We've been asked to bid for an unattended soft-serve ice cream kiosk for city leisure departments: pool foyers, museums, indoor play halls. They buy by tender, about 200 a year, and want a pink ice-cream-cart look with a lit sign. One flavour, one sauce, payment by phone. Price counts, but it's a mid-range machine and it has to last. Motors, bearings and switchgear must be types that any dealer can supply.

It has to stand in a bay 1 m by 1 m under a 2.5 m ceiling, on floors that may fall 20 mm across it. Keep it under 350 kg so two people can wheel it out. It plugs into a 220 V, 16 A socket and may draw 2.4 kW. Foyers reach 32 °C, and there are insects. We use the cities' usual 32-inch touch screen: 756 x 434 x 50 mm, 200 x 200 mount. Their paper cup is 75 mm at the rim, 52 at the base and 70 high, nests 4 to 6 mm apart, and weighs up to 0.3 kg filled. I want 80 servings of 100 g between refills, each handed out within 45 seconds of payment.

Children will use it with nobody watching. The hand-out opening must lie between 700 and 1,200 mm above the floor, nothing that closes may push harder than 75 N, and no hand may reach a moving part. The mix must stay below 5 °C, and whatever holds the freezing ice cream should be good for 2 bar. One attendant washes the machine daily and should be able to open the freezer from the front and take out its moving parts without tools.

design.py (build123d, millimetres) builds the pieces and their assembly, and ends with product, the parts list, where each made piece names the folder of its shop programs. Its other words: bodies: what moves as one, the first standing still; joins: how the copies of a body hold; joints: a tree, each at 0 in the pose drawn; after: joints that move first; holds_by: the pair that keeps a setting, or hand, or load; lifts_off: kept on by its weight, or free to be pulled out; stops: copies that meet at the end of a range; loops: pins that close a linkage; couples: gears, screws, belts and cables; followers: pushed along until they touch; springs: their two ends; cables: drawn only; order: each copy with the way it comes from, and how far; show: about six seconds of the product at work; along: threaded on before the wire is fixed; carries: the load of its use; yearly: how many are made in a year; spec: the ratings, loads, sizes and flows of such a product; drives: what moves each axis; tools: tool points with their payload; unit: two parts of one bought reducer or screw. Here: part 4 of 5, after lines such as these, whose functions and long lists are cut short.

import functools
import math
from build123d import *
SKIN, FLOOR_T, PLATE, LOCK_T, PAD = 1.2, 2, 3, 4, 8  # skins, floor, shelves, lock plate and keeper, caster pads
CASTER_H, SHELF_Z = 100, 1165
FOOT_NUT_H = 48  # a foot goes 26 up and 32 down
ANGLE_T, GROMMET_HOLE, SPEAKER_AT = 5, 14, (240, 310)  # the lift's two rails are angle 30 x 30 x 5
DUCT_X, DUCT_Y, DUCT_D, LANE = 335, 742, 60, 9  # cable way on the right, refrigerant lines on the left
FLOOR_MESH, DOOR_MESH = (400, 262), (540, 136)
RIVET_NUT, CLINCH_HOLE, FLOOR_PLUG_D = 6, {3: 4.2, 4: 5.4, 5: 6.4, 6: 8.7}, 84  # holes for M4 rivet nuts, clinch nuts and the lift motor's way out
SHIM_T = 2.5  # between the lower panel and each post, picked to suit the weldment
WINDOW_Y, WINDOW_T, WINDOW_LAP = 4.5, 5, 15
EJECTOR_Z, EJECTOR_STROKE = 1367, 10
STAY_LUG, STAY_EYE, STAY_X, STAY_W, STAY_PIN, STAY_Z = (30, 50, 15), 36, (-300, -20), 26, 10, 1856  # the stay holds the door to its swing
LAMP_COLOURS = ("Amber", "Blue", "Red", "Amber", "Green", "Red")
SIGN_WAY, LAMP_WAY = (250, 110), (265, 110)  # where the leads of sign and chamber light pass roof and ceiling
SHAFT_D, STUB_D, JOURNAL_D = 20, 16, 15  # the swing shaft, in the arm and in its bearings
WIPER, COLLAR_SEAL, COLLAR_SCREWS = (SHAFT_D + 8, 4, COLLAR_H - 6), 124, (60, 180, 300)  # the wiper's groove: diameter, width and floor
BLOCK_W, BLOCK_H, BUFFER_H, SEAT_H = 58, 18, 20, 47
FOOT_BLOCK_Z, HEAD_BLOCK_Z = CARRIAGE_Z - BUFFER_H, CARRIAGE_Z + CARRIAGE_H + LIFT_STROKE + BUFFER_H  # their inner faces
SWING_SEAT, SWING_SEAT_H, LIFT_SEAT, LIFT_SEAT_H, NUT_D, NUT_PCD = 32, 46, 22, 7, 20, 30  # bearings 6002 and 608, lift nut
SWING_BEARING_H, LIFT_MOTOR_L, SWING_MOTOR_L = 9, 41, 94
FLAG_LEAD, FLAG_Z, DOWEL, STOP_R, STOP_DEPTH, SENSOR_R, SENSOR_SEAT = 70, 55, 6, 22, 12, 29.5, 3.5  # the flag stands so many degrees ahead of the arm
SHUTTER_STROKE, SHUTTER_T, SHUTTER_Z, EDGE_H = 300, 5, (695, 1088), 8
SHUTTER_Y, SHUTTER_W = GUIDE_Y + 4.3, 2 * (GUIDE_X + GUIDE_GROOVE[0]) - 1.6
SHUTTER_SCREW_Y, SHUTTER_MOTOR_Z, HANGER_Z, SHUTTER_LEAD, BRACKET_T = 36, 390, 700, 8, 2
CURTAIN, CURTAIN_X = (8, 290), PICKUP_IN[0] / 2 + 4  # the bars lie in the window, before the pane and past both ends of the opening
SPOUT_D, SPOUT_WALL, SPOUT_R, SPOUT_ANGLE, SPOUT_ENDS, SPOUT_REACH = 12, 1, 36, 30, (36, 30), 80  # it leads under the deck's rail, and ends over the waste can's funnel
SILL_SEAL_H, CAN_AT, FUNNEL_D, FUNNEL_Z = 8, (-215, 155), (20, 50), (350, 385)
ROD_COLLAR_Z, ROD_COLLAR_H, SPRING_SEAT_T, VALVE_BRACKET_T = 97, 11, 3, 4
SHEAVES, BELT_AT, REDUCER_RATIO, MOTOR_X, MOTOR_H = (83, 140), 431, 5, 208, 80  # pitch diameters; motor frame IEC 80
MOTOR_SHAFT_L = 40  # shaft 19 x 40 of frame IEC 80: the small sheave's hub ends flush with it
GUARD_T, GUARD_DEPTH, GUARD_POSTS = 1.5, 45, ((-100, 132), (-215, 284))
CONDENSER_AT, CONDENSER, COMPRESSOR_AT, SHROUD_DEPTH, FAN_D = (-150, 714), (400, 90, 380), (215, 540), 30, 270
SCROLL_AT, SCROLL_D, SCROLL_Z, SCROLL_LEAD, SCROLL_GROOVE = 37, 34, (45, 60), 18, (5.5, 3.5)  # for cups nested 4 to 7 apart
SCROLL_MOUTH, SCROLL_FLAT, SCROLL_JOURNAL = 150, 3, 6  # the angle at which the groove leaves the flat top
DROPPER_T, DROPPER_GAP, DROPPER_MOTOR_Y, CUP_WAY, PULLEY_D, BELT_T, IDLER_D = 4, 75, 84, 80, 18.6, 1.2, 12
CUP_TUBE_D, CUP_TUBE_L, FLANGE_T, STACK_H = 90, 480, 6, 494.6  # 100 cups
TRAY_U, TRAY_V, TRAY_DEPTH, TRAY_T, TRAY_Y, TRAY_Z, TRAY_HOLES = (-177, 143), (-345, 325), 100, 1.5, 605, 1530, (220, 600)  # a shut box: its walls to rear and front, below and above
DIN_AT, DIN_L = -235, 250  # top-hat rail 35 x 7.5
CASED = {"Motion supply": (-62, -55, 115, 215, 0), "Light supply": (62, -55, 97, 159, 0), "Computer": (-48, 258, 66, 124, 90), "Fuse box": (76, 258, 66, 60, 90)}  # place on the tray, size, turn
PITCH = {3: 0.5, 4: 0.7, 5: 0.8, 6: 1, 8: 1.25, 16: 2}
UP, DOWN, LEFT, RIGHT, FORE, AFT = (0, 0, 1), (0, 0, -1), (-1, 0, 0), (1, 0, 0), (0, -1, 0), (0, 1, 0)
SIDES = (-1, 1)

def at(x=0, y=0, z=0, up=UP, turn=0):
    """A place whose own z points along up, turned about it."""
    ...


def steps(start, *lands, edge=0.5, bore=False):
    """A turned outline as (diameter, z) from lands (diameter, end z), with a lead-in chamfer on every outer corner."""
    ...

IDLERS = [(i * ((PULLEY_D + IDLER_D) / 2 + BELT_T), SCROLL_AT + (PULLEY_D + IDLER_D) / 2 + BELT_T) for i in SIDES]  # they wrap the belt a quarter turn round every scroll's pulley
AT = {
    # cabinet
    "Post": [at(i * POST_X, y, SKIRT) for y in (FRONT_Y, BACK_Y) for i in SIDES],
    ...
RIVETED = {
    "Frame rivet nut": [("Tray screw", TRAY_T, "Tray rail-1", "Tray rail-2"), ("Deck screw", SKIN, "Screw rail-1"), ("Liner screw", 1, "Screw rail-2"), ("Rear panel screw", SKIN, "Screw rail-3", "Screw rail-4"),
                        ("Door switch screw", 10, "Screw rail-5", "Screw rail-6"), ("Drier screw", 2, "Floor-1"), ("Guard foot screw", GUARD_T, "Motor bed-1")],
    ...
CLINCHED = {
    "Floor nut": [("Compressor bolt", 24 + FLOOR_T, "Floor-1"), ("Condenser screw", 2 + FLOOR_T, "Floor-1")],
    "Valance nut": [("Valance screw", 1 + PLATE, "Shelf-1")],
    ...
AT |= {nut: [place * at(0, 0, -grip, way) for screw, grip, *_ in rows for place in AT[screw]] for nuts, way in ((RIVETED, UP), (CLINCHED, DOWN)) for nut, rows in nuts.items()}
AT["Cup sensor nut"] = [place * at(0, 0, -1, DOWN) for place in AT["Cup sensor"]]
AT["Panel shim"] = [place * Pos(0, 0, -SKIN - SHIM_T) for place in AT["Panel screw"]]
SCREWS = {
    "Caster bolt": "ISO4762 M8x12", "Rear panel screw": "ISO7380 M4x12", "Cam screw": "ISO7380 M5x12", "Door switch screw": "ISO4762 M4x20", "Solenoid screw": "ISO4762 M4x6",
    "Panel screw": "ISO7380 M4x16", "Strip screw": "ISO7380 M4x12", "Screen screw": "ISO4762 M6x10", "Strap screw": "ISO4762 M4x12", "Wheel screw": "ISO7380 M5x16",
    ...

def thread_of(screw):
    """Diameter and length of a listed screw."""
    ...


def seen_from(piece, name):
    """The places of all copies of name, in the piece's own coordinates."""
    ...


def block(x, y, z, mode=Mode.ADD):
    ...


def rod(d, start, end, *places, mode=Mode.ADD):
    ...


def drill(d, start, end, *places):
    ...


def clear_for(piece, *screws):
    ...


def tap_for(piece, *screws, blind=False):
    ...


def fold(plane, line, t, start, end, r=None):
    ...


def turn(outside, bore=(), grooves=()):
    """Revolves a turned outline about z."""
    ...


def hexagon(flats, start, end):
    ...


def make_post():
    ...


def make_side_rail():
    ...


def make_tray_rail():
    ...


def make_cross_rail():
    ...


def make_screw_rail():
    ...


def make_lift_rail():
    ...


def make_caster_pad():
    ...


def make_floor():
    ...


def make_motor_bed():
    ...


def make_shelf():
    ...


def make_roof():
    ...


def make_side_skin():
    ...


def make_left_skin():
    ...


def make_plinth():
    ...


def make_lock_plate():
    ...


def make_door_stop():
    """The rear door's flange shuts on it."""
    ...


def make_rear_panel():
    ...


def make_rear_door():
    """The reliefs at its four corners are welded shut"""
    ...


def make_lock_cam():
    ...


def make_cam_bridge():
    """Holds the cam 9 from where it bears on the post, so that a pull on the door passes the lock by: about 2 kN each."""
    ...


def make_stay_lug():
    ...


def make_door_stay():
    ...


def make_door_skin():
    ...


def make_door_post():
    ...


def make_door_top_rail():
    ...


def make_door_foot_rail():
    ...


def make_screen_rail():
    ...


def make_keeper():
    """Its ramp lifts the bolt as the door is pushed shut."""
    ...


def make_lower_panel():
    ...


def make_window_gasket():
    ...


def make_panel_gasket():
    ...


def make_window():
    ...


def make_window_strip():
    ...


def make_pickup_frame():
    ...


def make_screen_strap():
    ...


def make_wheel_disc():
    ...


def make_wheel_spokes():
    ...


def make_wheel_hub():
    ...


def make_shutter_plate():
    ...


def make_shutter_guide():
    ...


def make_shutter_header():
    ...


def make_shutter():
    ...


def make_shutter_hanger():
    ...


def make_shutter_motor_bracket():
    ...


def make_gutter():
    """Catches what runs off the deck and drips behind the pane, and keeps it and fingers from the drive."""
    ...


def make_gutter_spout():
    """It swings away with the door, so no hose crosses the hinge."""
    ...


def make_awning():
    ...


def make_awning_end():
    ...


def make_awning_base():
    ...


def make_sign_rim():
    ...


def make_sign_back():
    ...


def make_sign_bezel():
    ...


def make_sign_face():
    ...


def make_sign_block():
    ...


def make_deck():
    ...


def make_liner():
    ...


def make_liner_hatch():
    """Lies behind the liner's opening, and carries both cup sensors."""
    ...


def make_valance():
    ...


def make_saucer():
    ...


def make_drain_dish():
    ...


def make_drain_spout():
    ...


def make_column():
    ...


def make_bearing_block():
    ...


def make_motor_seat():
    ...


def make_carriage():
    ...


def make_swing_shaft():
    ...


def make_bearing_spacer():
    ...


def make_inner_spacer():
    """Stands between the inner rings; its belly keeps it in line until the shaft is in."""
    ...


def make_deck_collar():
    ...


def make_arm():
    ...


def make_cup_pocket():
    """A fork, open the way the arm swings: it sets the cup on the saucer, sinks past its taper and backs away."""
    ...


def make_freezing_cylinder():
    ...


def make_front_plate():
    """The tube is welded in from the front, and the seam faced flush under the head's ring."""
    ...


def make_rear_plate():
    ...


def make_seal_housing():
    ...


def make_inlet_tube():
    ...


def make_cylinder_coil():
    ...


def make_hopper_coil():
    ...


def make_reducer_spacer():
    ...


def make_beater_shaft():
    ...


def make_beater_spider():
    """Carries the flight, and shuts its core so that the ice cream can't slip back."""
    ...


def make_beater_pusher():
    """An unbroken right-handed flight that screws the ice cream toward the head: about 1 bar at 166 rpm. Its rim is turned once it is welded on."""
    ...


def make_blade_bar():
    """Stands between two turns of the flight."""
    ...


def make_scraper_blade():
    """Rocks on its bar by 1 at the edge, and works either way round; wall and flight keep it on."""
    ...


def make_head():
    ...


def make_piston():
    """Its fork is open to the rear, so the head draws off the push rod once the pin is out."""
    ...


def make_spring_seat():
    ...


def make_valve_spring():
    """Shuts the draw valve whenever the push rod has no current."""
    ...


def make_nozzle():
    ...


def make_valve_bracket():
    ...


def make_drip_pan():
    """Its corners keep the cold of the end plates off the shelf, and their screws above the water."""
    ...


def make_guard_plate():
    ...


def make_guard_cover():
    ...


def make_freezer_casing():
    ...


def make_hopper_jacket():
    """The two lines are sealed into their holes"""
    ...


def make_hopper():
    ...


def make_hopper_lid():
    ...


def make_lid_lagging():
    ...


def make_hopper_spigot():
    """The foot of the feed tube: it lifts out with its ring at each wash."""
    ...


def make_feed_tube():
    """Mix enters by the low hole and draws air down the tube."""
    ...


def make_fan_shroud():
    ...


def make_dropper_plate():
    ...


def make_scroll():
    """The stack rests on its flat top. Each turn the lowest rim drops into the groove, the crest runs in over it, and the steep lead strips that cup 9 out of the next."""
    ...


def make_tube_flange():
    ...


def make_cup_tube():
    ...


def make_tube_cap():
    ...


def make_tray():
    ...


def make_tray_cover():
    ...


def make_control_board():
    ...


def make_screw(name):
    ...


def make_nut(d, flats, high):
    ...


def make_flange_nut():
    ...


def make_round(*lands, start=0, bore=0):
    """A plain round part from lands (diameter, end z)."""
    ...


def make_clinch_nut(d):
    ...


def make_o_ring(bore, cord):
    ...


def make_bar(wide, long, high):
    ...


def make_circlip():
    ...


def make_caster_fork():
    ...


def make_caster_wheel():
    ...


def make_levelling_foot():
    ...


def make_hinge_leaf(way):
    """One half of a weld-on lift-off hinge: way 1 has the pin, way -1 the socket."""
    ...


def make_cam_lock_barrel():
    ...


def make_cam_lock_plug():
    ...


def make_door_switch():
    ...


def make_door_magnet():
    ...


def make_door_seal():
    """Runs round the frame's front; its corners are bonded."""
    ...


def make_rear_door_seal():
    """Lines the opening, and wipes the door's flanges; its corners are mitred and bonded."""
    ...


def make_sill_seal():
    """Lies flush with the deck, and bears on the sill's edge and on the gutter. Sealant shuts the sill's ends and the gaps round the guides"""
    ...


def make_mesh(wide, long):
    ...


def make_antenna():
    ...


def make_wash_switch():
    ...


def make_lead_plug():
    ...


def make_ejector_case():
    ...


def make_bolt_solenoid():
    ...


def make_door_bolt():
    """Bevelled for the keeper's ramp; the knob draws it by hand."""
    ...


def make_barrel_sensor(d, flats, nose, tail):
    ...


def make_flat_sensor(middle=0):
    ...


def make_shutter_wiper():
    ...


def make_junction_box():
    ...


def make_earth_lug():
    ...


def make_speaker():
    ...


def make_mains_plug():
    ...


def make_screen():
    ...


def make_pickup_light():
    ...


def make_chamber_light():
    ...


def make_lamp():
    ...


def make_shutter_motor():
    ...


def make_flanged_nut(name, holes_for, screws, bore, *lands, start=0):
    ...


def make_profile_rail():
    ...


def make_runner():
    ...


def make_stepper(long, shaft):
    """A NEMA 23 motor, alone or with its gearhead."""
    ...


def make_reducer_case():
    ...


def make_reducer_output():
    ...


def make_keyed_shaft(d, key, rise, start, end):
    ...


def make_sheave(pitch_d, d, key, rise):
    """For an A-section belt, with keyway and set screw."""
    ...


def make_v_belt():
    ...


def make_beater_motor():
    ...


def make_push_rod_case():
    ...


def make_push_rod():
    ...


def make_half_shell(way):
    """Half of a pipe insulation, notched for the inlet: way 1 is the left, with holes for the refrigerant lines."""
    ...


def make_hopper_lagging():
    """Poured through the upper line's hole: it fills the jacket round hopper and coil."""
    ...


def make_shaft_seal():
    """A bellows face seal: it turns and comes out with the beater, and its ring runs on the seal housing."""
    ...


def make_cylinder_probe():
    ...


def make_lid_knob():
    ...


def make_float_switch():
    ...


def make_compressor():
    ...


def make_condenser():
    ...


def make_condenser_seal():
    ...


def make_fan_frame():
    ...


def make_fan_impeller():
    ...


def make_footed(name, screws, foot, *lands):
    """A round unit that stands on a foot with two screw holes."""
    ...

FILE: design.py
def make_standoff(long):
    with BuildPart() as post:
        hexagon(8, 0, long)
        drill(5, 0, 12, at(), at(0, 0, long, DOWN))
    return post.part


def make_dropper_pulley():
    with BuildPart() as pulley:
        turn(steps(0, (20, 8), (24, 9), (PULLEY_D, 16), (24, 17), edge=0), [(8, 0), (8, 17)])
        block((SCROLL_FLAT + 0.03, 5), (-4, 4), (0, 17))
        drill(3, 0, 12, at(0, 0, 4, RIGHT))
    return pulley.part


def make_dropper_belt():
    with BuildSketch() as inside:
        RectangleRounded(2 * SCROLL_AT + PULLEY_D, 2 * SCROLL_AT + PULLEY_D, PULLEY_D / 2)
        with Locations((0, DROPPER_MOTOR_Y / 2)):
            SlotCenterToCenter(DROPPER_MOTOR_Y, PULLEY_D, rotation=90)
        fillet([inside.vertices().sort_by_distance((*p, 0))[0] for p in IDLERS], IDLER_D / 2 + BELT_T)
    with BuildPart() as belt:
        extrude(offset(inside.sketch, BELT_T, mode=Mode.PRIVATE) - inside.sketch, 6)
    return belt.part


def make_dropper_motor_shaft():
    with BuildPart() as shaft:
        rod(7.9, -15.9, 22)
        block((SCROLL_FLAT, 5), (-5, 5), (5, 22), Mode.SUBTRACT)
    return shaft.part


def make_dropper_motor():
    with BuildPart() as motor:
        turn(steps(-88, (33, -28), (37, 0), (12, 3), edge=0))
        drill(7.96, -16, 3)
        tap_for("Dropper motor", "Dropper motor screw", blind=True)
    return motor.part


def make_cup_stack():
    with BuildPart() as stack:
        turn([(52, -68), (70, 0), (75, 0), (75, STACK_H)], [(0, -68), (0, STACK_H - 66), (51, STACK_H - 66), (69, STACK_H)])
    return stack.part


def make_waste_can():
    with BuildPart() as can:
        block((-115, 115), (-65, 65), (0, 330))
        fillet(can.edges(), 18)
        block((-107, 107), (-57, 57), (8, 322), Mode.SUBTRACT)
        for x, hose in ((70, 18), (-70, 12)):
            rod(44, 325, 355, at(x))
            drill(36, 320, 352, at(x))
            drill(hose + 0.2, 350, 355, at(x))
        turn(steps(265, (28, 290), (8, 330), (20, 345), edge=0))  # the float switch and its plug
        (neck, mouth), (low, high) = FUNNEL_D, FUNNEL_Z
        funnel = seen_from("Waste can", "Gutter spout")[0].position + Vector(0, SPOUT_REACH)
        rod(neck, 325, low, at(funnel.X, funnel.Y))
        for wall, mode in ((0, Mode.ADD), (2, Mode.SUBTRACT)):
            with Locations((funnel.X, funnel.Y, low)):
                Cone(neck / 2 - wall, mouth / 2 - wall, high - low, align=(Align.CENTER, Align.CENTER, Align.MIN), mode=mode)
        drill(neck - 4, 320, low, at(funnel.X, funnel.Y))
    return can.part


def make_sauce_bottle():
    with BuildPart() as bottle:
        turn([(100, 0), (100, 180), (44, 210), (44, 230)], [(0, 0), (0, 2), (96, 2), (96, 179), (40, 209), (40, 227), (9, 227), (9, 230)])
    return bottle.part


def make_din_rail():
    with BuildPart() as rail:
        fold(Plane.YZ, [(-17.5, 6.5), (-13.5, 6.5), (-13.5, 0), (13.5, 0), (13.5, 6.5), (17.5, 6.5)], 1, -DIN_L / 2, DIN_L / 2, 0.4)
        clear_for("DIN rail", "DIN rail screw")
    return rail.part


def make_din_device(wide, deep):
    with BuildPart() as device:
        block((-wide / 2, wide / 2), (-41, 41), (3.5, deep - 18))
        block((-wide / 2, wide / 2), (-22, 22), (deep - 18, deep))
        block((-wide, wide), (-14.5, 14.5), (3, 7.5), Mode.SUBTRACT)
        block((-wide, wide), (-17.55, 17.55), (6.45, 7.5), Mode.SUBTRACT)
    return device.part


def make_cased(name):
    """A cased unit with a mounting ear at each end."""
    _, _, wide, long, _ = CASED[name]
    with BuildPart() as unit:
        block((-wide / 2, wide / 2), (-long / 2, long / 2), (0, 30))
        block((-12, 12), (-long / 2 - 12, long / 2 + 12), (0, 2))
        clear_for(name, "Case screw")
    return unit.part


def copies(name, piece):
    return [place * piece for place in AT[name]]


def screws(name):
    return copies(name, make_screw(name))


if __name__ == "__main__":
    assembly = Compound(children=[
        *copies("Post", make_post()),  # Post
        *copies("Side rail", make_side_rail()),  # Side rail
        *copies("Cross rail", make_cross_rail()),  # Cross rail
        *copies("Screw rail", make_screw_rail()),  # Screw rail
        *copies("Lift rail", make_lift_rail()),  # Lift rail
        *copies("Tray rail", make_tray_rail()),  # Tray rail
        *copies("Caster pad", make_caster_pad()),  # Caster pad
        *copies("Floor", make_floor()),  # Floor
        *copies("Floor plug", make_round((FLOOR_PLUG_D + 4, 0), (FLOOR_PLUG_D, FLOOR_T), (FLOOR_PLUG_D + 4, FLOOR_T + 2), start=-2)),  # Floor plug
        *copies("Motor bed", make_motor_bed()),  # Motor bed
        *copies("Shelf", make_shelf()),  # Shelf
        *copies("Roof", make_roof()),  # Roof
        *copies("Left skin", make_left_skin()),  # Left skin
        *copies("Side skin", make_side_skin()),  # Side skin
        *copies("Door seal", make_door_seal()),  # Door seal
        *copies("Rear door seal", make_rear_door_seal()),  # Rear door seal
        *copies("Floor mesh", make_mesh(*FLOOR_MESH)),  # Floor mesh
        *copies("Door mesh", make_mesh(*DOOR_MESH)),  # Door mesh
        *copies("Panel mesh", make_mesh(CONDENSER[0], CONDENSER[2])),  # Panel mesh
        *copies("Antenna", make_antenna()),  # Antenna
        *copies("Antenna nut", make_nut(12, 18, 6)),  # Antenna nut
        *copies("Plinth", make_plinth()),  # Plinth
        *copies("Lock plate", make_lock_plate()),  # Lock plate
        *copies("Door stop", make_door_stop()),  # Door stop
        *copies("Caster fork", make_caster_fork()),  # Caster fork
        *copies("Caster wheel", make_caster_wheel()),  # Caster wheel
        *screws("Caster bolt"),  # Caster bolt
        *copies("Levelling foot", make_levelling_foot()),  # Levelling foot
        *copies("Foot nut", make_nut(16, 24, FOOT_NUT_H)),  # Foot nut
        *copies("Duct grommet", make_round((DUCT_D + 4, 0), (DUCT_D, PLATE), (DUCT_D + 4, PLATE + 2), start=-2, bore=DUCT_D - 6)),  # Duct grommet
        *copies("Rear panel", make_rear_panel()),  # Rear panel
        *screws("Rear panel screw"),  # Rear panel screw

        *copies("Mains gland", make_round((16, 0), (21, 25), start=-8, bore=10)),  # Mains gland
        *copies("Gland nut", make_nut(16, 22, 5)),  # Gland nut
        *copies("Stop button", make_round((22, 0), (30, 12), (40, 26), start=-45)),  # Stop button
        *copies("Button nut", make_nut(22, 28, 6)),  # Button nut
        *copies("Wash switch", make_wash_switch()),  # Wash switch
        *copies("Rear door", make_rear_door()),  # Rear door
        *copies("Hinge pin leaf", make_hinge_leaf(1)),  # Hinge pin leaf
        *copies("Hinge socket leaf", make_hinge_leaf(-1)),  # Hinge socket leaf
        *copies("Cam lock barrel", make_cam_lock_barrel()),  # Cam lock barrel
        *copies("Cam lock plug", make_cam_lock_plug()),  # Cam lock plug
        *copies("Cam lock nut", make_nut(16, 22, 5)),  # Cam lock nut
        *copies("Lock cam", make_lock_cam()),  # Lock cam
        *copies("Cam bridge", make_cam_bridge()),  # Cam bridge
        *screws("Cam screw"),  # Cam screw
        *copies("Rear door switch", make_door_switch()),  # Rear door switch
        *copies("Front door switch", make_door_switch()),  # Front door switch
        *copies("Door magnet", make_door_magnet()),  # Door magnet
        *copies("Weld stud", make_round((5.5, 0.8), (4, 10))),  # Weld stud
        *copies("Stud nut", make_flange_nut()),  # Stud nut
        *screws("Door switch screw"),  # Door switch screw
        *copies("Bolt solenoid", make_bolt_solenoid()),  # Bolt solenoid
        *copies("Door bolt", make_door_bolt()),  # Door bolt
        *screws("Solenoid screw"),  # Solenoid screw
        *copies("Ejector case", make_ejector_case()),  # Ejector case
        *copies("Ejector pin", make_round((5, 14 + EJECTOR_STROKE), (7, 18 + EJECTOR_STROKE))),  # Ejector pin
        *screws("Ejector screw"),  # Ejector screw
        *copies("Door buffer", make_round((12, 0), start=-4)),  # Door buffer
        *copies("Stay lug", make_stay_lug()),  # Stay lug
        *copies("Door stay", make_door_stay()),  # Door stay
        *copies("Stay pivot", make_round((8, 0), (STAY_PIN, 4), (16, 8), start=-11)),  # Stay pivot
        *copies("Stay pin", make_round((8, 0), (STAY_PIN, 8), (16, 12), start=-11)),  # Stay pin
        *copies("Door skin", make_door_skin()),  # Door skin
        *copies("Door post", make_door_post()),  # Door post
        *copies("Door foot rail", make_door_foot_rail()),  # Door foot rail
        *copies("Door top rail", make_door_top_rail()),  # Door top rail
        *copies("Screen rail", make_screen_rail()),  # Screen rail
        *copies("Keeper", make_keeper()),  # Keeper
        *copies("Lower panel", make_lower_panel()),  # Lower panel
        *copies("Panel shim", make_round((12, SHIM_T), bore=4.3)),  # Panel shim
        *screws("Panel screw"),  # Panel screw
        *copies("Window gasket", make_window_gasket()),  # Window gasket
        *copies("Panel gasket", make_panel_gasket()),  # Panel gasket
        *copies("Window", make_window()),  # Window
        *copies("Window strip", make_window_strip()),  # Window strip
        *screws("Strip screw"),  # Strip screw
        *copies("Window light", make_bar(10, 540, 3)),  # Window light
        *copies("Pickup frame", make_pickup_frame()),  # Pickup frame
        *copies("Pickup light", make_pickup_light()),  # Pickup light
        *copies("Screen", make_screen()),  # Screen
        *copies("Screen strap", make_screen_strap()),  # Screen strap
        *screws("Screen screw"),  # Screen screw
        *screws("Strap screw"),  # Strap screw
        *copies("Wheel disc", make_wheel_disc()),  # Wheel disc
        *copies("Wheel spokes", make_wheel_spokes()),  # Wheel spokes
        *copies("Wheel hub", make_wheel_hub()),  # Wheel hub
        *screws("Wheel screw"),  # Wheel screw
        *copies("Shutter plate", make_shutter_plate()),  # Shutter plate
        *screws("Plate screw"),  # Plate screw
        *copies("Shutter guide", make_shutter_guide()),  # Shutter guide
        *copies("Shutter header", make_shutter_header()),  # Shutter header
        *screws("Guide screw"),  # Guide screw
        *screws("Limit screw"),  # Limit screw
        *screws("Frame screw"),  # Frame screw
        *copies("Shutter limit", make_flat_sensor(-5.5)),  # Shutter limit
        *copies("Hatch switch", make_flat_sensor(5.5)),  # Hatch switch
        *copies("Light curtain", make_bar(*CURTAIN, WINDOW_T)),  # Light curtain
        *copies("Shutter wiper", make_shutter_wiper()),  # Shutter wiper
        *copies("Gutter", make_gutter()),  # Gutter
        *copies("Gutter spout", make_gutter_spout()),  # Gutter spout
        *screws("Gutter screw"),  # Gutter screw
        *copies("Junction box", make_junction_box()),  # Junction box
        *screws("Box screw"),  # Box screw
        *copies("Shutter", make_shutter()),  # Shutter
        *copies("Soft edge", make_bar(SHUTTER_W - 6, SHUTTER_T, EDGE_H)),  # Soft edge
        *copies("Shutter hanger", make_shutter_hanger()),  # Shutter hanger
        *screws("Hanger screw"),  # Hanger screw
        *copies("Shutter motor bracket", make_shutter_motor_bracket()),  # Shutter motor bracket
        *screws("Bracket screw"),  # Bracket screw
        *copies("Shutter motor", make_shutter_motor()),  # Shutter motor
        *copies("Shutter lead screw", make_round((8, HANGER_Z + 22 - SHUTTER_MOTOR_Z), start=-31.9)),  # Shutter lead screw
        *copies("Shutter nut", make_flanged_nut("Shutter nut", tap_for, "Shutter nut screw", 8.06, (22, 3.5), (10, 15))),  # Shutter nut
        *screws("Shutter nut screw"),  # Shutter nut screw
        *screws("Shutter motor screw"),  # Shutter motor screw
        *copies("Shutter buffer", make_round((10, 0), start=-3)),  # Shutter buffer
        *copies("Awning", make_awning()),  # Awning
        *copies("Awning end", make_awning_end()),  # Awning end
        *copies("Awning base", make_awning_base()),  # Awning base
        *copies("Awning nut", make_clinch_nut(5)),  # Awning nut
        *screws("Awning screw"),  # Awning screw
        *copies("Sign rim", make_sign_rim()),  # Sign rim
        *copies("Sign back", make_sign_back()),  # Sign back
        *copies("Sign bezel", make_sign_bezel()),  # Sign bezel
        *copies("Sign face", make_sign_face()),  # Sign face
        *copies("Sign block", make_sign_block()),  # Sign block
        *screws("Sign screw"),  # Sign screw
        *copies("Sign light", make_bar(20, 600, 10)),  # Sign light
        *copies("Amber lamp", make_lamp()),  # Amber lamp
        *copies("Blue lamp", make_lamp()),  # Blue lamp
        *copies("Red lamp", make_lamp()),  # Red lamp
        *copies("Green lamp", make_lamp()),  # Green lamp
        *copies("Deck", make_deck()),  # Deck
        *screws("Deck screw"),  # Deck screw
        *copies("Sill seal", make_sill_seal()),  # Sill seal
        *copies("Liner", make_liner()),  # Liner
        *copies("Liner hatch", make_liner_hatch()),  # Liner hatch
        *screws("Liner screw"),  # Liner screw
        *copies("Valance", make_valance()),  # Valance
        *screws("Valance screw"),  # Valance screw
        *copies("Chamber light", make_chamber_light()),  # Chamber light
        *copies("Lead plug", make_lead_plug()),  # Lead plug
        *copies("Saucer", make_saucer()),  # Saucer
        *copies("Drain dish", make_drain_dish()),  # Drain dish
        *copies("Drain spout", make_drain_spout()),  # Drain spout
        *copies("Waste can", make_waste_can()),  # Waste can
        *copies("Cup sensor", make_barrel_sensor(12, 17, 6, 35)),  # Cup sensor
        *copies("Column", make_column()),  # Column
        *screws("Column screw"),  # Column screw
        *copies("Profile rail", make_profile_rail()),  # Profile rail
        *copies("Runner", make_runner()),  # Runner
        *screws("Rail screw"),  # Rail screw
        *copies("Bearing block", make_bearing_block()),  # Bearing block
        *screws("Block screw"),  # Block screw
        *copies("Lift bearing outer", make_round((LIFT_SEAT, LIFT_SEAT_H), bore=13.1)),  # Lift bearing outer
        *copies("Lift bearing inner", make_round((12.5, LIFT_SEAT_H), bore=8)),  # Lift bearing inner
        *copies("Lift buffer", make_round((4, 0), (12, BUFFER_H), start=-6)),  # Lift buffer
        *copies("Lift lead screw", make_round((8, 0), (12, HEAD_BLOCK_Z - FOOT_BLOCK_Z - 0.5), (8, HEAD_BLOCK_Z - FOOT_BLOCK_Z + 8), start=-40)),  # Lift lead screw
        *copies("Lift nut", make_flanged_nut("Lift nut", clear_for, "Lift nut screw", 12.06, (38, 0), (NUT_D, 24), start=-6)),  # Lift nut
        *screws("Lift nut screw"),  # Lift nut screw
        *copies("Lift home sensor", make_barrel_sensor(8, 13, 15, 24)),  # Lift home sensor
        *copies("Motor seat", make_motor_seat()),  # Motor seat
        *copies("Stepper stator", make_stepper(LIFT_MOTOR_L, 8)),  # Stepper stator
        *copies("Stepper rotor", make_round((8, 21), start=-29.9)),  # Stepper rotor
        *copies("Swing motor", make_stepper(SWING_MOTOR_L, 12)),  # Swing motor
        *copies("Swing motor shaft", make_round((12, 21), start=-29.9)),  # Swing motor shaft
        *copies("Coupling", make_round((25, 30), bore=8)),  # Coupling
        *copies("Swing coupling", make_round((30, 30), bore=12)),  # Swing coupling
        *screws("Stepper screw"),  # Stepper screw
        *copies("Carriage", make_carriage()),  # Carriage
        *screws("Runner screw"),  # Runner screw
        *copies("Swing bearing outer", make_round((SWING_SEAT, SWING_BEARING_H), bore=21)),  # Swing bearing outer
        *copies("Swing bearing inner", make_round((20.4, SWING_BEARING_H), bore=JOURNAL_D)),  # Swing bearing inner
        *copies("Bearing spacer", make_bearing_spacer()),  # Bearing spacer
        *copies("Inner spacer", make_inner_spacer()),  # Inner spacer
        *copies("Swing shaft", make_swing_shaft()),  # Swing shaft
        *copies("Circlip", make_circlip()),  # Circlip
        *copies("Swing flag", make_round((DOWEL, 32))),  # Swing flag
        *copies("Stop pin", make_round((DOWEL, 2 * STOP_DEPTH))),  # Stop pin
        *copies("Swing home sensor", make_flat_sensor()),  # Swing home sensor
        *screws("Swing sensor screw"),  # Swing sensor screw
        *copies("Deck collar", make_deck_collar()),  # Deck collar
        *copies("Collar seal", make_o_ring(COLLAR_SEAL, 2)),  # Collar seal
        *copies("Collar washer", make_round((12, 1.6), bore=4.3)),  # Collar washer
        *screws("Collar screw"),  # Collar screw
        *copies("Wiper", make_round(WIPER[:2], bore=SHAFT_D)),  # Wiper
        *copies("Arm", make_arm()),  # Arm
        *screws("Arm screw"),  # Arm screw
        *screws("Arm set screw"),  # Arm set screw
        *copies("Cup pocket", make_cup_pocket()),  # Cup pocket
        *screws("Pocket screw"),  # Pocket screw
        *copies("Freezing cylinder", make_freezing_cylinder()),  # Freezing cylinder
        *copies("Front plate", make_front_plate()),  # Front plate
        *copies("Rear plate", make_rear_plate()),  # Rear plate
        *copies("Seal housing", make_seal_housing()),  # Seal housing
        *copies("Inlet tube", make_inlet_tube()),  # Inlet tube
        *copies("Cylinder coil", make_cylinder_coil()),  # Cylinder coil
        *copies("Left lagging", make_half_shell(1)),  # Left lagging
        *copies("Right lagging", make_half_shell(-1)),  # Right lagging
        *copies("Shaft seal", make_shaft_seal()),  # Shaft seal
        *copies("Drip pan", make_drip_pan()),  # Drip pan
        *copies("Pan outlet", make_round((10, -16), (12, 0), (20, 1), start=-32, bore=8)),  # Pan outlet
        *copies("Outlet seal", make_o_ring(12, 1.5)),  # Outlet seal
        *copies("Outlet nut", make_nut(12, 18, 6)),  # Outlet nut
        *copies("Pad seal", make_o_ring(6.5, 1.5)),  # Pad seal
        *screws("Freezer screw"),  # Freezer screw
        *copies("Reducer spacer", make_reducer_spacer()),  # Reducer spacer
        *screws("Reducer bolt"),  # Reducer bolt
        *copies("Reducer case", make_reducer_case()),  # Reducer case
        *copies("Reducer output", make_reducer_output()),  # Reducer output
        *copies("Reducer input", make_keyed_shaft(16, 5, 2, 45.3, 155)),  # Reducer input
        *copies("Large sheave", make_sheave(SHEAVES[1], 16, 5, 2)),  # Large sheave
        *copies("Small sheave", make_sheave(SHEAVES[0], 19, 6, 2.5)),  # Small sheave
        *screws("Sheave screw"),  # Sheave screw
        *copies("V-belt", make_v_belt()),  # V-belt
        *copies("Guard plate", make_guard_plate()),  # Guard plate
        *copies("Guard cover", make_guard_cover()),  # Guard cover
        *copies("Guard post", make_standoff(GUARD_DEPTH)),  # Guard post
        *screws("Guard screw"),  # Guard screw
        *screws("Guard foot screw"),  # Guard foot screw
        *screws("Cover screw"),  # Cover screw
        *copies("Beater motor", make_beater_motor()),  # Beater motor
        *copies("Beater motor rotor", make_keyed_shaft(19, 6, 2.5, -99.9, MOTOR_SHAFT_L)),  # Beater motor rotor
        *screws("Motor bolt"),  # Motor bolt
        *copies("Motor washer", make_round((16, 1.6), bore=8.4)),  # Motor washer
        *copies("Motor nut", make_nut(8, 13, 9.2)),  # Motor nut
        *copies("Beater shaft", make_beater_shaft()),  # Beater shaft
        *copies("Beater spider", make_beater_spider()),  # Beater spider
        *copies("Beater pusher", make_beater_pusher()),  # Beater pusher
        *copies("Blade bar", make_blade_bar()),  # Blade bar
        *copies("Scraper blade", make_scraper_blade()),  # Scraper blade
        *copies("Head", make_head()),  # Head
        *copies("Head seal", make_o_ring(104, 3)),  # Head seal
        *copies("Head stud", make_round((8, 0), start=-80)),  # Head stud
        *copies("Hand nut", make_round((16, 10.4), (32, 18.4), bore=8)),  # Hand nut
        *copies("Piston", make_piston()),  # Piston
        *copies("Nose seal", make_o_ring(14, 2)),  # Nose seal
        *copies("Piston seal", make_o_ring(21, 2.5)),  # Piston seal
        *copies("Nozzle", make_nozzle()),  # Nozzle
        *copies("Nozzle seal", make_o_ring(21, 2.5)),  # Nozzle seal
        *screws("Nozzle screw"),  # Nozzle screw
        *copies("Piston pin", make_round((6, 0), (12, 14), start=-28)),  # Piston pin
        *copies("Valve bracket", make_valve_bracket()),  # Valve bracket
        *screws("Valve bracket screw"),  # Valve bracket screw
        *copies("Push rod case", make_push_rod_case()),  # Push rod case
        *copies("Push rod", make_push_rod()),  # Push rod
        *screws("Push rod screw"),  # Push rod screw
        *copies("Rod collar", make_round((28, ROD_COLLAR_H), bore=12)),  # Rod collar
        *copies("Spring seat", make_spring_seat()),  # Spring seat
        *copies("Valve spring", make_valve_spring()),  # Valve spring
        *copies("Cylinder probe", make_cylinder_probe()),  # Cylinder probe
        *copies("Freezer casing", make_freezer_casing()),  # Freezer casing
        *screws("Casing screw"),  # Casing screw
        *copies("Hopper jacket", make_hopper_jacket()),  # Hopper jacket
        *copies("Hopper", make_hopper()),  # Hopper
        *copies("Hopper spigot", make_hopper_spigot()),  # Hopper spigot
        *copies("Hopper lagging", make_hopper_lagging()),  # Hopper lagging
        *copies("Hopper coil", make_hopper_coil()),  # Hopper coil
        *copies("Spigot seal", make_o_ring(15, 2)),  # Spigot seal
        *copies("Feed tube", make_feed_tube()),  # Feed tube
        *copies("Hopper lid", make_hopper_lid()),  # Hopper lid
        *copies("Lid lagging", make_lid_lagging()),  # Lid lagging
        *copies("Lid knob", make_lid_knob()),  # Lid knob
        *screws("Knob screw"),  # Knob screw
        *copies("Float switch", make_float_switch()),  # Float switch
        *copies("Float nut", make_nut(10, 16, 5)),  # Float nut
        *copies("Compressor", make_compressor()),  # Compressor
        *screws("Compressor bolt"),  # Compressor bolt
        *copies("Condenser", make_condenser()),  # Condenser
        *screws("Condenser screw"),  # Condenser screw
        *copies("Condenser seal", make_condenser_seal()),  # Condenser seal
        *copies("Fan shroud", make_fan_shroud()),  # Fan shroud
        *screws("Shroud screw"),  # Shroud screw
        *copies("Fan frame", make_fan_frame()),  # Fan frame
        *copies("Fan impeller", make_fan_impeller()),  # Fan impeller
        *copies("Fan nut", make_clinch_nut(5)),  # Fan nut
        *screws("Fan screw"),  # Fan screw
        *copies("Filter drier", make_footed("Filter drier", "Drier screw", (68, 30), (42, 120), (12, 135), (28, 175))),  # Filter drier
        *screws("Drier screw"),  # Drier screw
        *copies("Solenoid valve", make_footed("Solenoid valve", "Valve screw", (60, 26), (28, 30), (14, 36), (36, 80))),  # Solenoid valve
        *copies("Expansion valve", make_footed("Expansion valve", "Valve screw", (60, 26), (26, 100), (38, 112))),  # Expansion valve
        *copies("Pressure regulator", make_footed("Pressure regulator", "Valve screw", (60, 26), (32, 110))),  # Pressure regulator
        *copies("Accumulator", make_footed("Accumulator", "Valve screw", (90, 30), (64, 150))),  # Accumulator
        *screws("Valve screw"),  # Valve screw
        *copies("Dropper plate", make_dropper_plate()),  # Dropper plate
        *copies("Dropper post", make_standoff(DROPPER_GAP)),  # Dropper post
        *screws("Dropper foot screw"),  # Dropper foot screw
        *screws("Dropper screw"),  # Dropper screw
        *copies("Scroll", make_scroll()),  # Scroll
        *copies("Dropper pulley", make_dropper_pulley()),  # Dropper pulley
        *screws("Pulley screw"),  # Pulley screw
        *copies("Dropper belt", make_dropper_belt()),  # Dropper belt
        *copies("Idler stud", make_round((4, 0), (7, 2), (5, 11), (8, 13), start=-DROPPER_T)),  # Idler stud
        *copies("Idler roller", make_round((IDLER_D, 10.9), start=2.1, bore=5.06)),  # Idler roller
        *copies("Dropper motor", make_dropper_motor()),  # Dropper motor
        *copies("Dropper motor shaft", make_dropper_motor_shaft()),  # Dropper motor shaft
        *screws("Dropper motor screw"),  # Dropper motor screw
        *copies("Tube flange", make_tube_flange()),  # Tube flange
        *screws("Tube screw"),  # Tube screw
        *copies("Cup tube", make_cup_tube()),  # Cup tube
        *copies("Tube cap", make_tube_cap()),  # Tube cap
        *copies("Cup stack", make_cup_stack()),  # Cup stack
        *copies("Stack sensor", make_flat_sensor()),  # Stack sensor
        *screws("Stack sensor screw"),  # Stack sensor screw
        *copies("Sauce nozzle", make_round((6, -10), (12, 0), (18, 14), (7, 28), start=-14, bore=3)),  # Sauce nozzle
        *copies("Sauce nut", make_nut(12, 18, 6)),  # Sauce nut
        *copies("Sauce pump", make_footed("Sauce pump", "Pump screw", (90, 40), (42, 60), (58, 85))),  # Sauce pump
        *screws("Pump screw"),  # Pump screw
        *copies("Sauce bottle", make_sauce_bottle()),  # Sauce bottle
        *copies("Mains plug", make_mains_plug()),  # Mains plug
        *copies("Earth stud", make_round((6, 1), (4, 9))),  # Earth stud
        *copies("Earth lug", make_earth_lug()),  # Earth lug
        *copies("Earth nut", make_nut(4, 7, 5)),  # Earth nut
        *copies("Cable grommet", make_round((GROMMET_HOLE + 2, 0), (GROMMET_HOLE, TRAY_T), (GROMMET_HOLE + 3, TRAY_T + 2), start=-2, bore=9)),  # Cable grommet
        *copies("Tray", make_tray()),  # Tray
        *screws("Tray screw"),  # Tray screw
        *copies("Tray grommet", make_round((DUCT_D + 4, 0), (DUCT_D, TRAY_T), (DUCT_D + 4, TRAY_T + 2), start=-2, bore=DUCT_D - 6)),  # Tray grommet
        *copies("Tray post", make_standoff(TRAY_DEPTH)),  # Tray post
        *screws("Tray post screw"),  # Tray post screw
        *copies("Tray cover", make_tray_cover()),  # Tray cover
        *screws("Tray cover screw"),  # Tray cover screw
        *copies("DIN rail", make_din_rail()),  # DIN rail
        *screws("DIN rail screw"),  # DIN rail screw
        *copies("Mains terminals", make_din_device(22, 68)),  # Mains terminals
        *copies("Breaker", make_din_device(36, 72)),  # Breaker
        *copies("Contactor", make_din_device(45, 94)),  # Contactor
        *copies("Current sensor", make_din_device(22, 94)),  # Current sensor
        *copies("Stop relay", make_din_device(22.5, 78)),  # Stop relay
        *copies("Hatch relay", make_din_device(22.5, 78)),  # Hatch relay
        *copies("Motion supply", make_cased("Motion supply")),  # Motion supply
        *copies("Light supply", make_cased("Light supply")),  # Light supply
        *copies("Computer", make_cased("Computer")),  # Computer
        *copies("Fuse box", make_cased("Fuse box")),  # Fuse box
        *screws("Case screw"),  # Case screw
        *copies("Speaker", make_speaker()),  # Speaker
        *screws("Speaker screw"),  # Speaker screw
        *copies("Board standoff", make_round((4.2, 10), bore=3)),  # Board standoff
        *copies("Control board", make_control_board()),  # Control board
        *screws("Board screw"),  # Board screw
        *copies("Frame rivet nut", make_round((RIVET_NUT, 0), start=-10, bore=4)),  # Frame rivet nut
        *copies("Shelf rivet nut", make_round((RIVET_NUT, 0), start=-10, bore=4)),  # Shelf rivet nut
        *copies("Door rivet nut", make_round((RIVET_NUT, 0), start=-10, bore=4)),  # Door rivet nut
        *copies("Floor nut", make_clinch_nut(6)),  # Floor nut
        *copies("Valance nut", make_clinch_nut(5)),  # Valance nut
        *copies("Guide nut", make_clinch_nut(3)),  # Guide nut
        *copies("Plate nut", make_clinch_nut(4)),  # Plate nut
        *copies("Hanger nut", make_clinch_nut(4)),  # Hanger nut
        *copies("Case nut", make_clinch_nut(4)),  # Case nut
        *copies("DIN rail nut", make_clinch_nut(3)),  # DIN rail nut
        *copies("Cup sensor nut", make_nut(12, 18, 6)),  # Cup sensor nut
    ])

# ---------------------------------------------------------------- the product
PINK, STEEL, STAINLESS, ALUMINIUM, ACETAL = "#f8b0b6 paint", "mild steel S235", "stainless steel 304", "aluminium 6061-T6", "acetal (POM)"
MADE = {
    (STEEL, PINK): ["Post", "Side rail", "Cross rail", "Screw rail", "Lift rail", "Tray rail", "Caster pad", "Floor", "Motor bed", "Shelf", "Lock plate", "Door post", "Door top rail", "Door foot rail", "Screen rail", "Keeper", "Stay lug", "Door stop", "Cam bridge"],
    (STEEL, "zinc steel"): ["Door stay", "Lock cam"],
    ("steel DC01", PINK): ["Roof", "Left skin", "Side skin", "Plinth", "Rear panel", "Rear door", "Door skin", "Lower panel", "Awning", "Awning end", "Awning base", "Sign rim", "Sign back"],
    ("aluminium 5052-H32", "aluminium"): ["Guard plate", "Guard cover"],
    ("galvanised steel DX51D", "zinc steel"): ["Window strip", "Screen strap", "Shutter plate", "Shutter hanger", "Shutter motor bracket", "Fan shroud", "Freezer casing", "Tray", "Tray cover"],
    (STAINLESS, "stainless steel"): ["Deck", "Saucer", "Drain dish", "Drain spout", "Swing shaft", "Freezing cylinder", "Front plate", "Rear plate", "Seal housing", "Inlet tube", "Beater shaft", "Beater spider",
                                     "Beater pusher", "Blade bar", "Valve bracket", "Valve spring", "Hopper", "Hopper jacket", "Hopper lid", "Hopper spigot", "Feed tube", "Dropper plate", "Gutter spout"],
    (STAINLESS, "#787070 paint"): ["Liner", "Liner hatch", "Valance"],
    (ALUMINIUM, "aluminium"): ["Column", "Bearing block", "Motor seat", "Carriage", "Bearing spacer", "Inner spacer", "Arm", "Reducer spacer"],
    (ACETAL, "white plastic"): ["Deck collar", "Cup pocket", "Scraper blade", "Head", "Piston", "Nozzle", "Scroll", "Tube cap", "Drip pan", "Spring seat"],
    (ACETAL, "dark grey plastic"): ["Shutter guide", "Shutter header"],
    ("copper", "copper"): ["Cylinder coil", "Hopper coil"],
    ("PC", "smoked grey clear"): ["Window", "Shutter"],
    ("acrylic", "clear"): ["Cup tube", "Tube flange"],
    ("acrylic", "#fcb4c0 plastic"): ["Pickup frame", "Sign bezel", "Wheel hub"],
    ("acrylic", "white plastic"): ["Sign face", "Sign block", "Wheel spokes"],
    ("ABS", "#ee8896 plastic"): ["Wheel disc"],
    ("ABS", "dark grey plastic"): ["Gutter"],
    ("foam", "dark grey foam"): ["Window gasket", "Panel gasket", "Lid lagging"],
    ("FR4", "green"): ["Control board"],
}


def thread(d, start, end, pitch=None, male=True):
    return [{"male": male, "d": d, "pitch": pitch or PITCH[d], "from": [0, 0, start], "to": [0, 0, end]}]


def tapped(piece, screw, grip, which=slice(None)):
    """The threads of a bought unit that these screws enter after passing grip."""
    d, length = thread_of(screw)
    return [{"male": False, "d": d, "pitch": PITCH[d], "from": list((place * Pos(0, 0, -grip)).position), "to": list((place * Pos(0, 0, -length - 2 * PITCH[d])).position)} for place in seen_from(piece, screw)[which]]


def unit(name, material, finish, grams, threads=None, **more):
    return {"bought": name, "material": material, "finish": finish, "grams": grams, **({"threads": threads} if threads else {}), **more}


CASTER, HINGE_UNIT, CAM_LOCK_UNIT, SOLENOID = "swivel caster 75 mm, 120 kg, plate 72 x 46", "weld-on lift-off hinge 12 x 80", "cam lock M16 x 30, 13.5 across its flats, keyed alike", "solenoid bolt 24 V 24 W, 25% duty, 20 N, 12 mm stroke, spring return, with hand knob"
STEPPER, SHUTTER_DRIVE = "stepper motor NEMA 23 x 41, 0.55 N m, 24 V 2 A", "stepper motor NEMA 17 x 40, 0.4 N m, 24 V 1.2 A, with power-off brake 0.4 N m, lead screw Tr8 x 8 and nut"
GEARED_STEPPER, EJECTOR_UNIT, IDLER = f"{STEPPER}, with 10:1 planetary gearhead", "spring door ejector, 10 mm stroke, 5 to 8 N", "idler roller 12 x 9 on a stud M4"
GUIDE_UNIT, LEAD_SCREW, REDUCER = "profile rail MGN15 x 430 with runner MGN15H", "lead screw Tr12 x 4 with machined ends and bronze nut", "planetary reducer 5:1, 80 N m, hollow output"
MOTOR, ACTUATOR = "capacitor motor IEC 80 B3, 220 V 750 W 1400 rpm, with thermal cut-out and key", "ball-screw linear actuator 24 V 20 W, 300 N, 36 mm stroke, runs back under 25 N, with position potentiometer"
FAN, GEARMOTOR = "axial fan motor with impeller and guard, 280 x 74, 220 V 45 W", "gear motor 37 mm, 24 V 6 W, 45 rpm, with Hall encoder"
BOUGHT = {
    "Caster fork": unit(CASTER, "steel", "zinc steel", 330), "Caster wheel": unit(CASTER, "PA6", "dark grey plastic", 170),
    "Levelling foot": unit("levelling foot M16 x 100 with locking patch", "steel", "zinc steel", 225, thread(16, 26, CASTER_H)), "Foot nut": unit("coupling nut DIN 6334 M16 x 48", STEEL, PINK, 118, thread(16, 0, FOOT_NUT_H, male=False)),
    "Weld stud": unit("weld stud M4 x 10", STAINLESS, "stainless steel", 1, thread(4, 0.8, 10)), "Stud nut": unit("serrated flange nut DIN 6923 M4", STAINLESS, "stainless steel", 1.3, thread(4, 0, 4.5, male=False)),
    "Panel shim": unit("spacer washer 4.3 x 12, 0.5 to 5 thick", "PA6", "white plastic", 1),
    **{name: unit("knurled rivet nut M4, flush head", "stainless steel", "stainless steel", 1, thread(4, -4, -10, male=False)) for name in RIVETED},
    **{name: {"bought": f"CLINCH M{thread_of(rows[0][0])[0]}"} for name, rows in CLINCHED.items()},
    **{name: unit(f"shoulder screw DIN 923 M8, shoulder 10 x {long}, class 8.8, with locking patch", "steel", "zinc steel", 14, thread(8, 0, -11)) for name, long in (("Stay pivot", 4), ("Stay pin", 8))},
    "Floor plug": unit("blind grommet for an 84 mm hole", "rubber EPDM", "black rubber", 30), "Door buffer": {"bought": "FOOT 12x4"},
    "Door seal": unit("lip seal 9 x 8, self-adhesive, closing force 8 N a metre", "rubber EPDM", "black rubber", 110), "Rear door seal": unit("lip seal 9 x 6.5, self-adhesive", "rubber EPDM", "black rubber", 75),
    "Sill seal": unit("hollow gap seal 6 x 8, food grade, self-adhesive", "silicone", "grey rubber", 18),
    **{name: unit(f"insect screen {wide} x {long}, mesh 1.5, in a self-adhesive rim", "stainless steel", "stainless steel", round(wide * long / 700)) for name, (wide, long) in (("Floor mesh", FLOOR_MESH), ("Door mesh", DOOR_MESH), ("Panel mesh", CONDENSER[::2]))},
    "Antenna": unit("4G puck antenna 48 x 17, 700 to 2700 MHz, sealed stud M12 x 1, with lead and SMA plug", "ABS", "black plastic", 60, thread(12, 0, -14, 1)), "Antenna nut": {"bought": "ISO4035 M12x1"},
    "Lead plug": unit("keyed sensor plug M8 x 1, 3 poles, 24 V 3 A, moulded on its lead", "PA6", "black plastic", 8, thread(8, 0, 7, 1, False)),
    "Earth stud": unit("weld stud M4 x 8", STEEL, "copper", 1, thread(4, 1, 9)), "Earth nut": {"bought": "ISO10511 M4"},
    "Duct grommet": unit("open grommet for a 60 mm hole", "rubber EPDM", "black rubber", 8), "Mains gland": {"bought": "GLAND M16"},
    "Gland nut": unit("lock nut M16 x 1.5", "PA6", "dark grey plastic", 2, thread(16, 0, 5, 1.5, False)),
    "Hinge pin leaf": unit(HINGE_UNIT, STEEL, PINK, 75), "Hinge socket leaf": unit(HINGE_UNIT, STEEL, PINK, 55),
    "Cam lock barrel": unit(CAM_LOCK_UNIT, "zinc", "chrome", 30, thread(16, 0, -20, 1)), "Cam lock plug": unit(CAM_LOCK_UNIT, "zinc", "chrome", 20, tapped("Cam lock plug", "Cam screw", 0, slice(1))),
    "Cam lock nut": unit("lock nut M16 x 1", "steel", "zinc steel", 8, thread(16, 0, 5, 1, False)),
    **{name: unit("coded magnetic safety switch 24 V, two contacts, range 15", "PA6", "black plastic", 22) for name in ("Rear door switch", "Front door switch")}, "Door magnet": unit("coded magnet for a safety switch", "PA6", "black plastic", 30),
    "Bolt solenoid": unit(SOLENOID, "steel", "zinc steel", 430), "Door bolt": unit(SOLENOID, "stainless steel", "stainless steel", 75),
    "Ejector case": unit(EJECTOR_UNIT, "zinc", "zinc steel", 22), "Ejector pin": unit(EJECTOR_UNIT, "stainless steel", "stainless steel", 5),
    "Window light": unit("LED strip 12 V 5 W, self-adhesive", "silicone", "white plastic", 20), "Pickup light": unit("side-bend LED strip 24 V 6 W, pink, self-adhesive", "silicone", "#fcb4c0 plastic", 16),
    "Screen": unit("open-frame touch screen 32 inch, 12 V 45 W, VESA 200", "steel", "#e4e4e8 plastic", 8500, tapped("Screen", "Screen screw", BRACKET_T)),
    "Shutter limit": unit("inductive proximity sensor 20 x 8 x 8, 24 V, range 4", "PA6", "black plastic", 6), "Light curtain": unit("light curtain bar 290 x 8 x 5, 24 V, self-adhesive", "PC", "dark grey plastic", 18),
    "Hatch switch": unit("inductive safety switch 20 x 8 x 8, 24 V, two outputs, range 4", "PA6", "black plastic", 6), "Shutter wiper": unit("wiper lip 8 x 4.4, self-adhesive", "silicone", "grey rubber", 3),
    "Earth lug": unit("serrated earth ring lug M4", "copper", "tin", 1), "Cable grommet": unit("open grommet for a 14 mm hole", "rubber EPDM", "black rubber", 1),
    "Junction box": unit("distribution box with six keyed sockets", "PA6", "grey plastic", 60), "Mains plug": unit("mains plug 220 V 16 A, earthed", "PVC", "black plastic", 45),
    "Soft edge": unit("EPDM sponge strip 5 x 8, self-adhesive", "rubber EPDM", "grey rubber", 6),
    "Shutter motor": unit(SHUTTER_DRIVE, "steel", "black paint", 480, tapped("Shutter motor", "Shutter motor screw", BRACKET_T)),
    "Shutter lead screw": unit(SHUTTER_DRIVE, "stainless steel", "stainless steel", 130), "Shutter nut": unit(SHUTTER_DRIVE, "brass", "brass", 12, [{"male": False, "d": 3, "pitch": PITCH[3], "from": [i * 8, 0, 0], "to": [i * 8, 0, 3.5]} for i in SIDES]),
    "Shutter buffer": {"bought": "FOOT 10x3"}, "Awning nut": {"bought": "CLINCH M5"}, "Fan nut": {"bought": "CLINCH M5"},
    "Sign light": unit("LED bar 12 V 7 W, self-adhesive", "PC", "white plastic", 70),
    "Chamber light": unit("sealed LED bar 12 V 7 W with socket M8 x 1, self-adhesive", "PC", "white plastic", 60, [{"male": True, "d": 8, "pitch": 1, "from": [0, -LAMP_WAY[0], -6], "to": [0, -LAMP_WAY[0], -13]}]),
    **{f"{name} lamp": unit(f"LED pixel 12 mm on a string, 12 V 0.2 W, {name.lower()}", "PC", f"{colour} plastic", 4) for name, colour in (("Amber", "#d8a030"), ("Blue", "#2078d0"), ("Red", "#702838"), ("Green", "#68d858"))},
    "Waste can": unit("waste can 8 litres with two hose caps, a funnel and a float switch", "HDPE", "white plastic", 480),
    "Cup sensor": unit("photoelectric sensor M12 x 1, 24 V, with background suppression", "stainless steel", "stainless steel", 25, thread(12, 0, -30, 1)), "Cup sensor nut": {"bought": "ISO4035 M12x1"},
    "Profile rail": unit(GUIDE_UNIT, "hardened steel", "steel", 455), "Runner": unit(GUIDE_UNIT, "hardened steel", "steel", 92, tapped("Runner", "Runner screw", 21.5)),
    "Lift bearing outer": {"bought": "BEARING 608"}, "Lift bearing inner": {"bought": "BEARING 608"}, "Swing bearing outer": {"bought": "BEARING 6002"}, "Swing bearing inner": {"bought": "BEARING 6002"},
    "Lift buffer": unit("rubber buffer 12 x 20 with stud M4", "rubber NR", "black rubber", 5, thread(4, 0, -6)),

    "Lift lead screw": unit(LEAD_SCREW, "steel", "steel", 340), "Lift nut": unit(LEAD_SCREW, "bronze", "bronze", 90),
    "Lift home sensor": unit("inductive home switch M8 x 1, 24 V, range 2 on all metals", "brass", "nickel", 18, thread(8, 0, -20, 1)), "Swing home sensor": unit("inductive home switch 20 x 8 x 8, 24 V, range 4", "PA6", "black plastic", 6),
    "Stepper stator": unit(STEPPER, "steel", "black paint", 450), "Stepper rotor": unit(STEPPER, "steel", "steel", 20), "Coupling": unit("clamp coupling 25 x 30, bores 8", "aluminium", "aluminium", 32),
    "Swing motor": unit(GEARED_STEPPER, "steel", "black paint", 1200), "Swing motor shaft": unit(GEARED_STEPPER, "steel", "steel", 45), "Swing coupling": unit("clamp coupling 30 x 30, bores 12", "aluminium", "aluminium", 46),
    "Circlip": unit("circlip DIN 471 15 x 1", "spring steel", "blackened steel", 1, flexible=True), "Collar washer": unit("heavy washer DIN 7349 M4", "stainless steel", "stainless steel", 1),
    "Swing flag": unit("hardened dowel ISO 8734 6 x 32", "hardened steel", "steel", 7), "Stop pin": unit("hardened dowel ISO 8734 6 x 24", "hardened steel", "steel", 5),
    "Wiper": unit("wiper seal 20 x 28 x 4", "rubber FKM", "black rubber", 2), "Shaft seal": unit("bellows face seal 20 x 36, 15 long when free, food grade", "rubber FKM", "black rubber", 10),
    **{f"{half} lagging": unit(f"pipe insulation 118 x 19, {half.lower()} half shell", "foam", "black foam", 55) for half in ("Left", "Right")}, "Hopper lagging": unit("two-part closed-cell PU foam, 40 g a litre", "foam", "#e8d8a0 foam", 270),
    "Reducer case": unit(REDUCER, "aluminium", "grey paint", 4600, tapped("Reducer case", "Guard screw", GUARD_T, slice(2, 4))), "Reducer output": unit(REDUCER, "steel", "steel", 230), "Reducer input": unit(REDUCER, "steel", "steel", 170),
    "Large sheave": unit("V-belt sheave A 140, bore 16 with keyway", "cast iron", "blackened steel", 1300, [{"male": False, "d": 6, "pitch": 1, "from": [0, 20, 15], "to": [0, 10, 15]}]),
    "Small sheave": unit("V-belt sheave A 83, bore 19 with keyway", "cast iron", "blackened steel", 650, [{"male": False, "d": 6, "pitch": 1, "from": [0, 22, 15], "to": [0, 12, 15]}]),
    "V-belt": unit("V-belt A54, pitch length 1400", "rubber CR", "black rubber", 150),
    **{name: unit(f"hexagon standoff M5 x {long}, female at both ends", "stainless steel", "stainless steel", round(0.4 * long), thread(5, 0, 12, male=False) + thread(5, long, long - 12, male=False))
       for name, long in (("Guard post", GUARD_DEPTH), ("Dropper post", DROPPER_GAP), ("Tray post", TRAY_DEPTH))},
    "Beater motor": unit(MOTOR, "aluminium", "#3c6a9c paint", 10200), "Beater motor rotor": unit(MOTOR, "steel", "steel", 320), "Motor washer": {"bought": "ISO7089 M8"}, "Motor nut": {"bought": "ISO7040 M8"},
    **{name: {"bought": f"ORING {size}", "material": "silicone"} for name, size in (("Head seal", "104x3"), ("Piston seal", "21x2.5"), ("Nose seal", "14x2"), ("Nozzle seal", "21x2.5"), ("Collar seal", "124x2"), ("Spigot seal", "15x2"),
                                                                                   ("Pad seal", "6.5x1.5"), ("Outlet seal", "12x1.5"))},
    "Head stud": {"bought": "ROD M8x80", "material": STAINLESS}, "Hand nut": {"bought": "DIN466 M8", "material": STAINLESS},
    "Piston pin": unit("quick-release pin 6 x 28 with spring clip", "stainless steel", "stainless steel", 18),
    "Push rod case": unit(ACTUATOR, "aluminium", "aluminium", 620), "Push rod": unit(ACTUATOR, "stainless steel", "stainless steel", 90),
    "Rod collar": unit("clamp collar 12 x 28 x 11", "stainless steel", "stainless steel", 42),
    "Cylinder probe": unit("NTC product probe M10 x 1, stem 8, with tip seal and a socket of 4 poles, two of them linked", "stainless steel", "stainless steel", 30, thread(10, 0, -12, 1)),
    "Pan outlet": unit("tank outlet M12 x 1 with hose tail", "stainless steel", "stainless steel", 14, thread(12, 0, -16, 1)), "Outlet nut": {"bought": "ISO4035 M12x1", "material": STAINLESS},
    "Lid knob": unit("mushroom knob 40 x 46 with M5 insert", "PA6", "black plastic", 24, tapped("Lid knob", "Knob screw", 1)),
    "Float switch": unit("float switch with NTC probe, stem 205, M10 x 1, with socket M8 x 1", "stainless steel", "stainless steel", 70, thread(10, 0, 18, 1) + thread(8, 18, 25, 1)), "Float nut": {"bought": "ISO4035 M10x1", "material": STAINLESS},
    "Compressor": unit("hermetic compressor R452A, 220 V 950 W, with grommets, start relay and overload", "steel", "black paint", 18500),
    "Condenser": unit("finned condenser 400 x 380 x 90", "aluminium", "aluminium", 5200, tapped("Condenser", "Shroud screw", SKIN)),
    "Condenser seal": unit("foam strip 15 x 18, self-adhesive", "foam", "black foam", 25),
    "Fan frame": unit(FAN, "aluminium", "black paint", 1700), "Fan impeller": unit(FAN, "steel", "black paint", 600),
    "Filter drier": unit("filter drier with high-pressure cut-out and low-pressure switch, on its foot", "copper", "copper", 480),
    "Solenoid valve": unit("refrigerant solenoid valve 24 V 8 W, on its foot", "brass", "brass", 330), "Expansion valve": unit("thermostatic expansion valve R452A with bulb, in its insulating shell, on its foot", "brass", "black foam", 310),
    "Pressure regulator": unit("evaporator pressure regulator R452A, set to -3 C, in its insulating shell, on its foot", "brass", "black foam", 420),
    "Accumulator": unit("suction accumulator 0.3 litres, in its insulating shell, on its foot", "steel", "black foam", 520),
    "Dropper pulley": unit("timing pulley GT2, 30 teeth, D-bore 8 x 7", "aluminium", "aluminium", 11, [{"male": False, "d": 3, "pitch": 0.5, "from": [10, 0, 4], "to": [SCROLL_FLAT, 0, 4]}]),
    "Dropper belt": unit("timing belt GT2 x 6, 436 long", "rubber CR", "black rubber", 4),
    "Idler stud": unit(IDLER, "stainless steel", "stainless steel", 3, thread(4, 0, -DROPPER_T)), "Idler roller": unit(IDLER, "stainless steel", "stainless steel", 6),
    "Dropper motor": unit(GEARMOTOR, "steel", "zinc steel", 210, tapped("Dropper motor", "Dropper motor screw", DROPPER_T)), "Dropper motor shaft": unit(GEARMOTOR, "steel", "steel", 15),
    "Cup stack": unit("stack of 100 paper cups 75 x 70", "card", "white paper", 450, prop=True), "Stack sensor": unit("infrared sensor 20 x 8 x 8, 24 V", "PA6", "black plastic", 6),
    "Sauce nozzle": unit("sauce outlet with check valve, M12 x 1", "stainless steel", "stainless steel", 35, thread(12, 0, -10, 1)), "Sauce nut": {"bought": "ISO4035 M12x1", "material": STAINLESS},
    "Sauce pump": unit("peristaltic pump 24 V 8 W", "PA6", "white plastic", 260), "Sauce bottle": unit("sauce bottle 1.4 litres with cap", "HDPE", "white plastic", 110),
    "DIN rail": unit("DIN rail 35 x 7.5 x 250", "steel", "zinc steel", 85), "Mains terminals": unit("terminal blocks L, N, PE, 4 mm2, with rail clip", "PA6", "grey plastic", 45),
    "Breaker": unit("residual-current breaker with overload, 2 poles, 220 V 16 A 30 mA, with rail clip", "PA6", "white plastic", 190), "Contactor": unit("contactor 220 V 12 A, coil 24 V, with rail clip", "PA6", "grey plastic", 330),
    **{name: unit("safety relay 24 V 10 A, with rail clip", "PA6", "yellow plastic", 160) for name in ("Stop relay", "Hatch relay")}, "Current sensor": unit("current transducer 10 A to 5 V, with rail clip", "PA6", "grey plastic", 110),
    "Stop button": unit("emergency stop button M22 x 1.5, 2 NC", "PA6", "red plastic", 50, thread(22, 0, -14, 1.5)), "Button nut": unit("lock nut M22 x 1.5", "PA6", "dark grey plastic", 3, thread(22, 0, 6, 1.5, False)),
    "Wash switch": unit("key switch M22 x 1.5, 24 V, 2 NO 1 NC, key held while on", "PA6", "black plastic", 60, thread(22, 0, -14, 1.5)),
    "Tray grommet": unit("open grommet for a 60 mm hole in thin sheet", "rubber EPDM", "black rubber", 7),
    "Motion supply": unit("power supply 220 V to 24 V 14.6 A 350 W", "aluminium", "aluminium", 760),
    "Light supply": unit("power supply 220 V to 12 V 12.5 A 150 W", "aluminium", "aluminium", 480),
    "Computer": unit("kiosk computer with 4G modem and amplifier, 12 V 12 W", "aluminium", "black paint", 350),
    "Fuse box": unit("fuse box with five blade fuses: 24 V 7.5 A; 12 V 7.5, 2, 2 and 3 A", "PA6", "black plastic", 90),
    "Speaker": unit("boxed speaker 8 ohm 5 W", "ABS", "black plastic", 120, tapped("Speaker", "Speaker screw", FLOOR_T)), "Board standoff": {"bought": "STANDOFF M3x10"},
    # screws in the lift, the arm, the drives and the dropper go in with threadlocker, which is no piece
    **{name: {"bought": size} for name, size in SCREWS.items()},
    **{name: {"bought": SCREWS[name], "material": STAINLESS} for name in ("Nozzle screw", "Arm screw", "Arm set screw", "Pocket screw", "Dropper foot screw", "Freezer screw", "Knob screw", "Gutter screw")},
    **{name: unit(f"knurled thumb screw {SCREWS[name]}", "stainless steel", "stainless steel", 3 * thread_of(name)[0] - 3, thread(thread_of(name)[0], 0, -thread_of(name)[1])) for name in ("Valance screw", "Tube screw")},
}


def every(*names):
    """All copies of each piece; a name with a number is that copy alone."""
    return [copy for name in names for copy in ([f"{name}-{k + 1}" for k in range(len(AT[name]))] if name in AT else [name])]


def some(name, *numbers):
    return [f"{name}-{k}" for k in numbers]


def joined(how, first, second):
    """Copies paired off in order; one copy on either side is joined to all on the other."""
    first, second = (every(*([names] if isinstance(names, str) else names)) for names in (first, second))
    return [[first[k % len(first)], second[k % len(second)], how] for k in range(max(len(first), len(second)))]


def seated(nut, rows):
    """Each nut in the wall that takes it."""
    return joined("press", nut, [hosts[k * len(hosts) // len(AT[screw])] for screw, _, *hosts in rows for k in range(len(AT[screw]))])


def earth(k):
    return [f"Earth {name}-{k}" for name in ("stud", "lug", "nut")]


def put(names, way=UP, travel=60, **more):
    return {"put": every(*([names] if isinstance(names, str) else names)), **(more or {"from": list(way), "travel": travel})}


def fasten(*names, travel=None):
    """Screws, nuts and the like, each along its own axis."""
    steps_ = []
    for name in names:
        ways = {}
        for copy in every(name):
            piece, _, k = copy.rpartition("-")
            ways.setdefault(tuple(round(v, 4) + 0 for v in AT[piece][int(k) - 1].z_axis.direction), []).append(copy)
        steps_ += [put(group, way, travel or (thread_of(piece)[1] + 2 if piece in SCREWS else 20)) for way, group in ways.items()]
    return steps_


def group(name, steps_, way=UP, travel=60, **more):
    return [{"group": name, "steps": steps_}, put(f"@{name}", way, travel, **more)]


def point(name, k=0):
    return list(AT[name][k].position)


def way_of(place, way):
    """A direction in the place's own axes, as the product sees it."""
    return [round(v, 4) for v in ((place * Pos(*way)).position - place.position).normalized()]


LAMPS = [f"{colour} lamp" for colour in dict.fromkeys(LAMP_COLOURS)]
DIN_DEVICES = ["Mains terminals", "Breaker", "Contactor", "Current sensor", "Stop relay", "Hatch relay"]
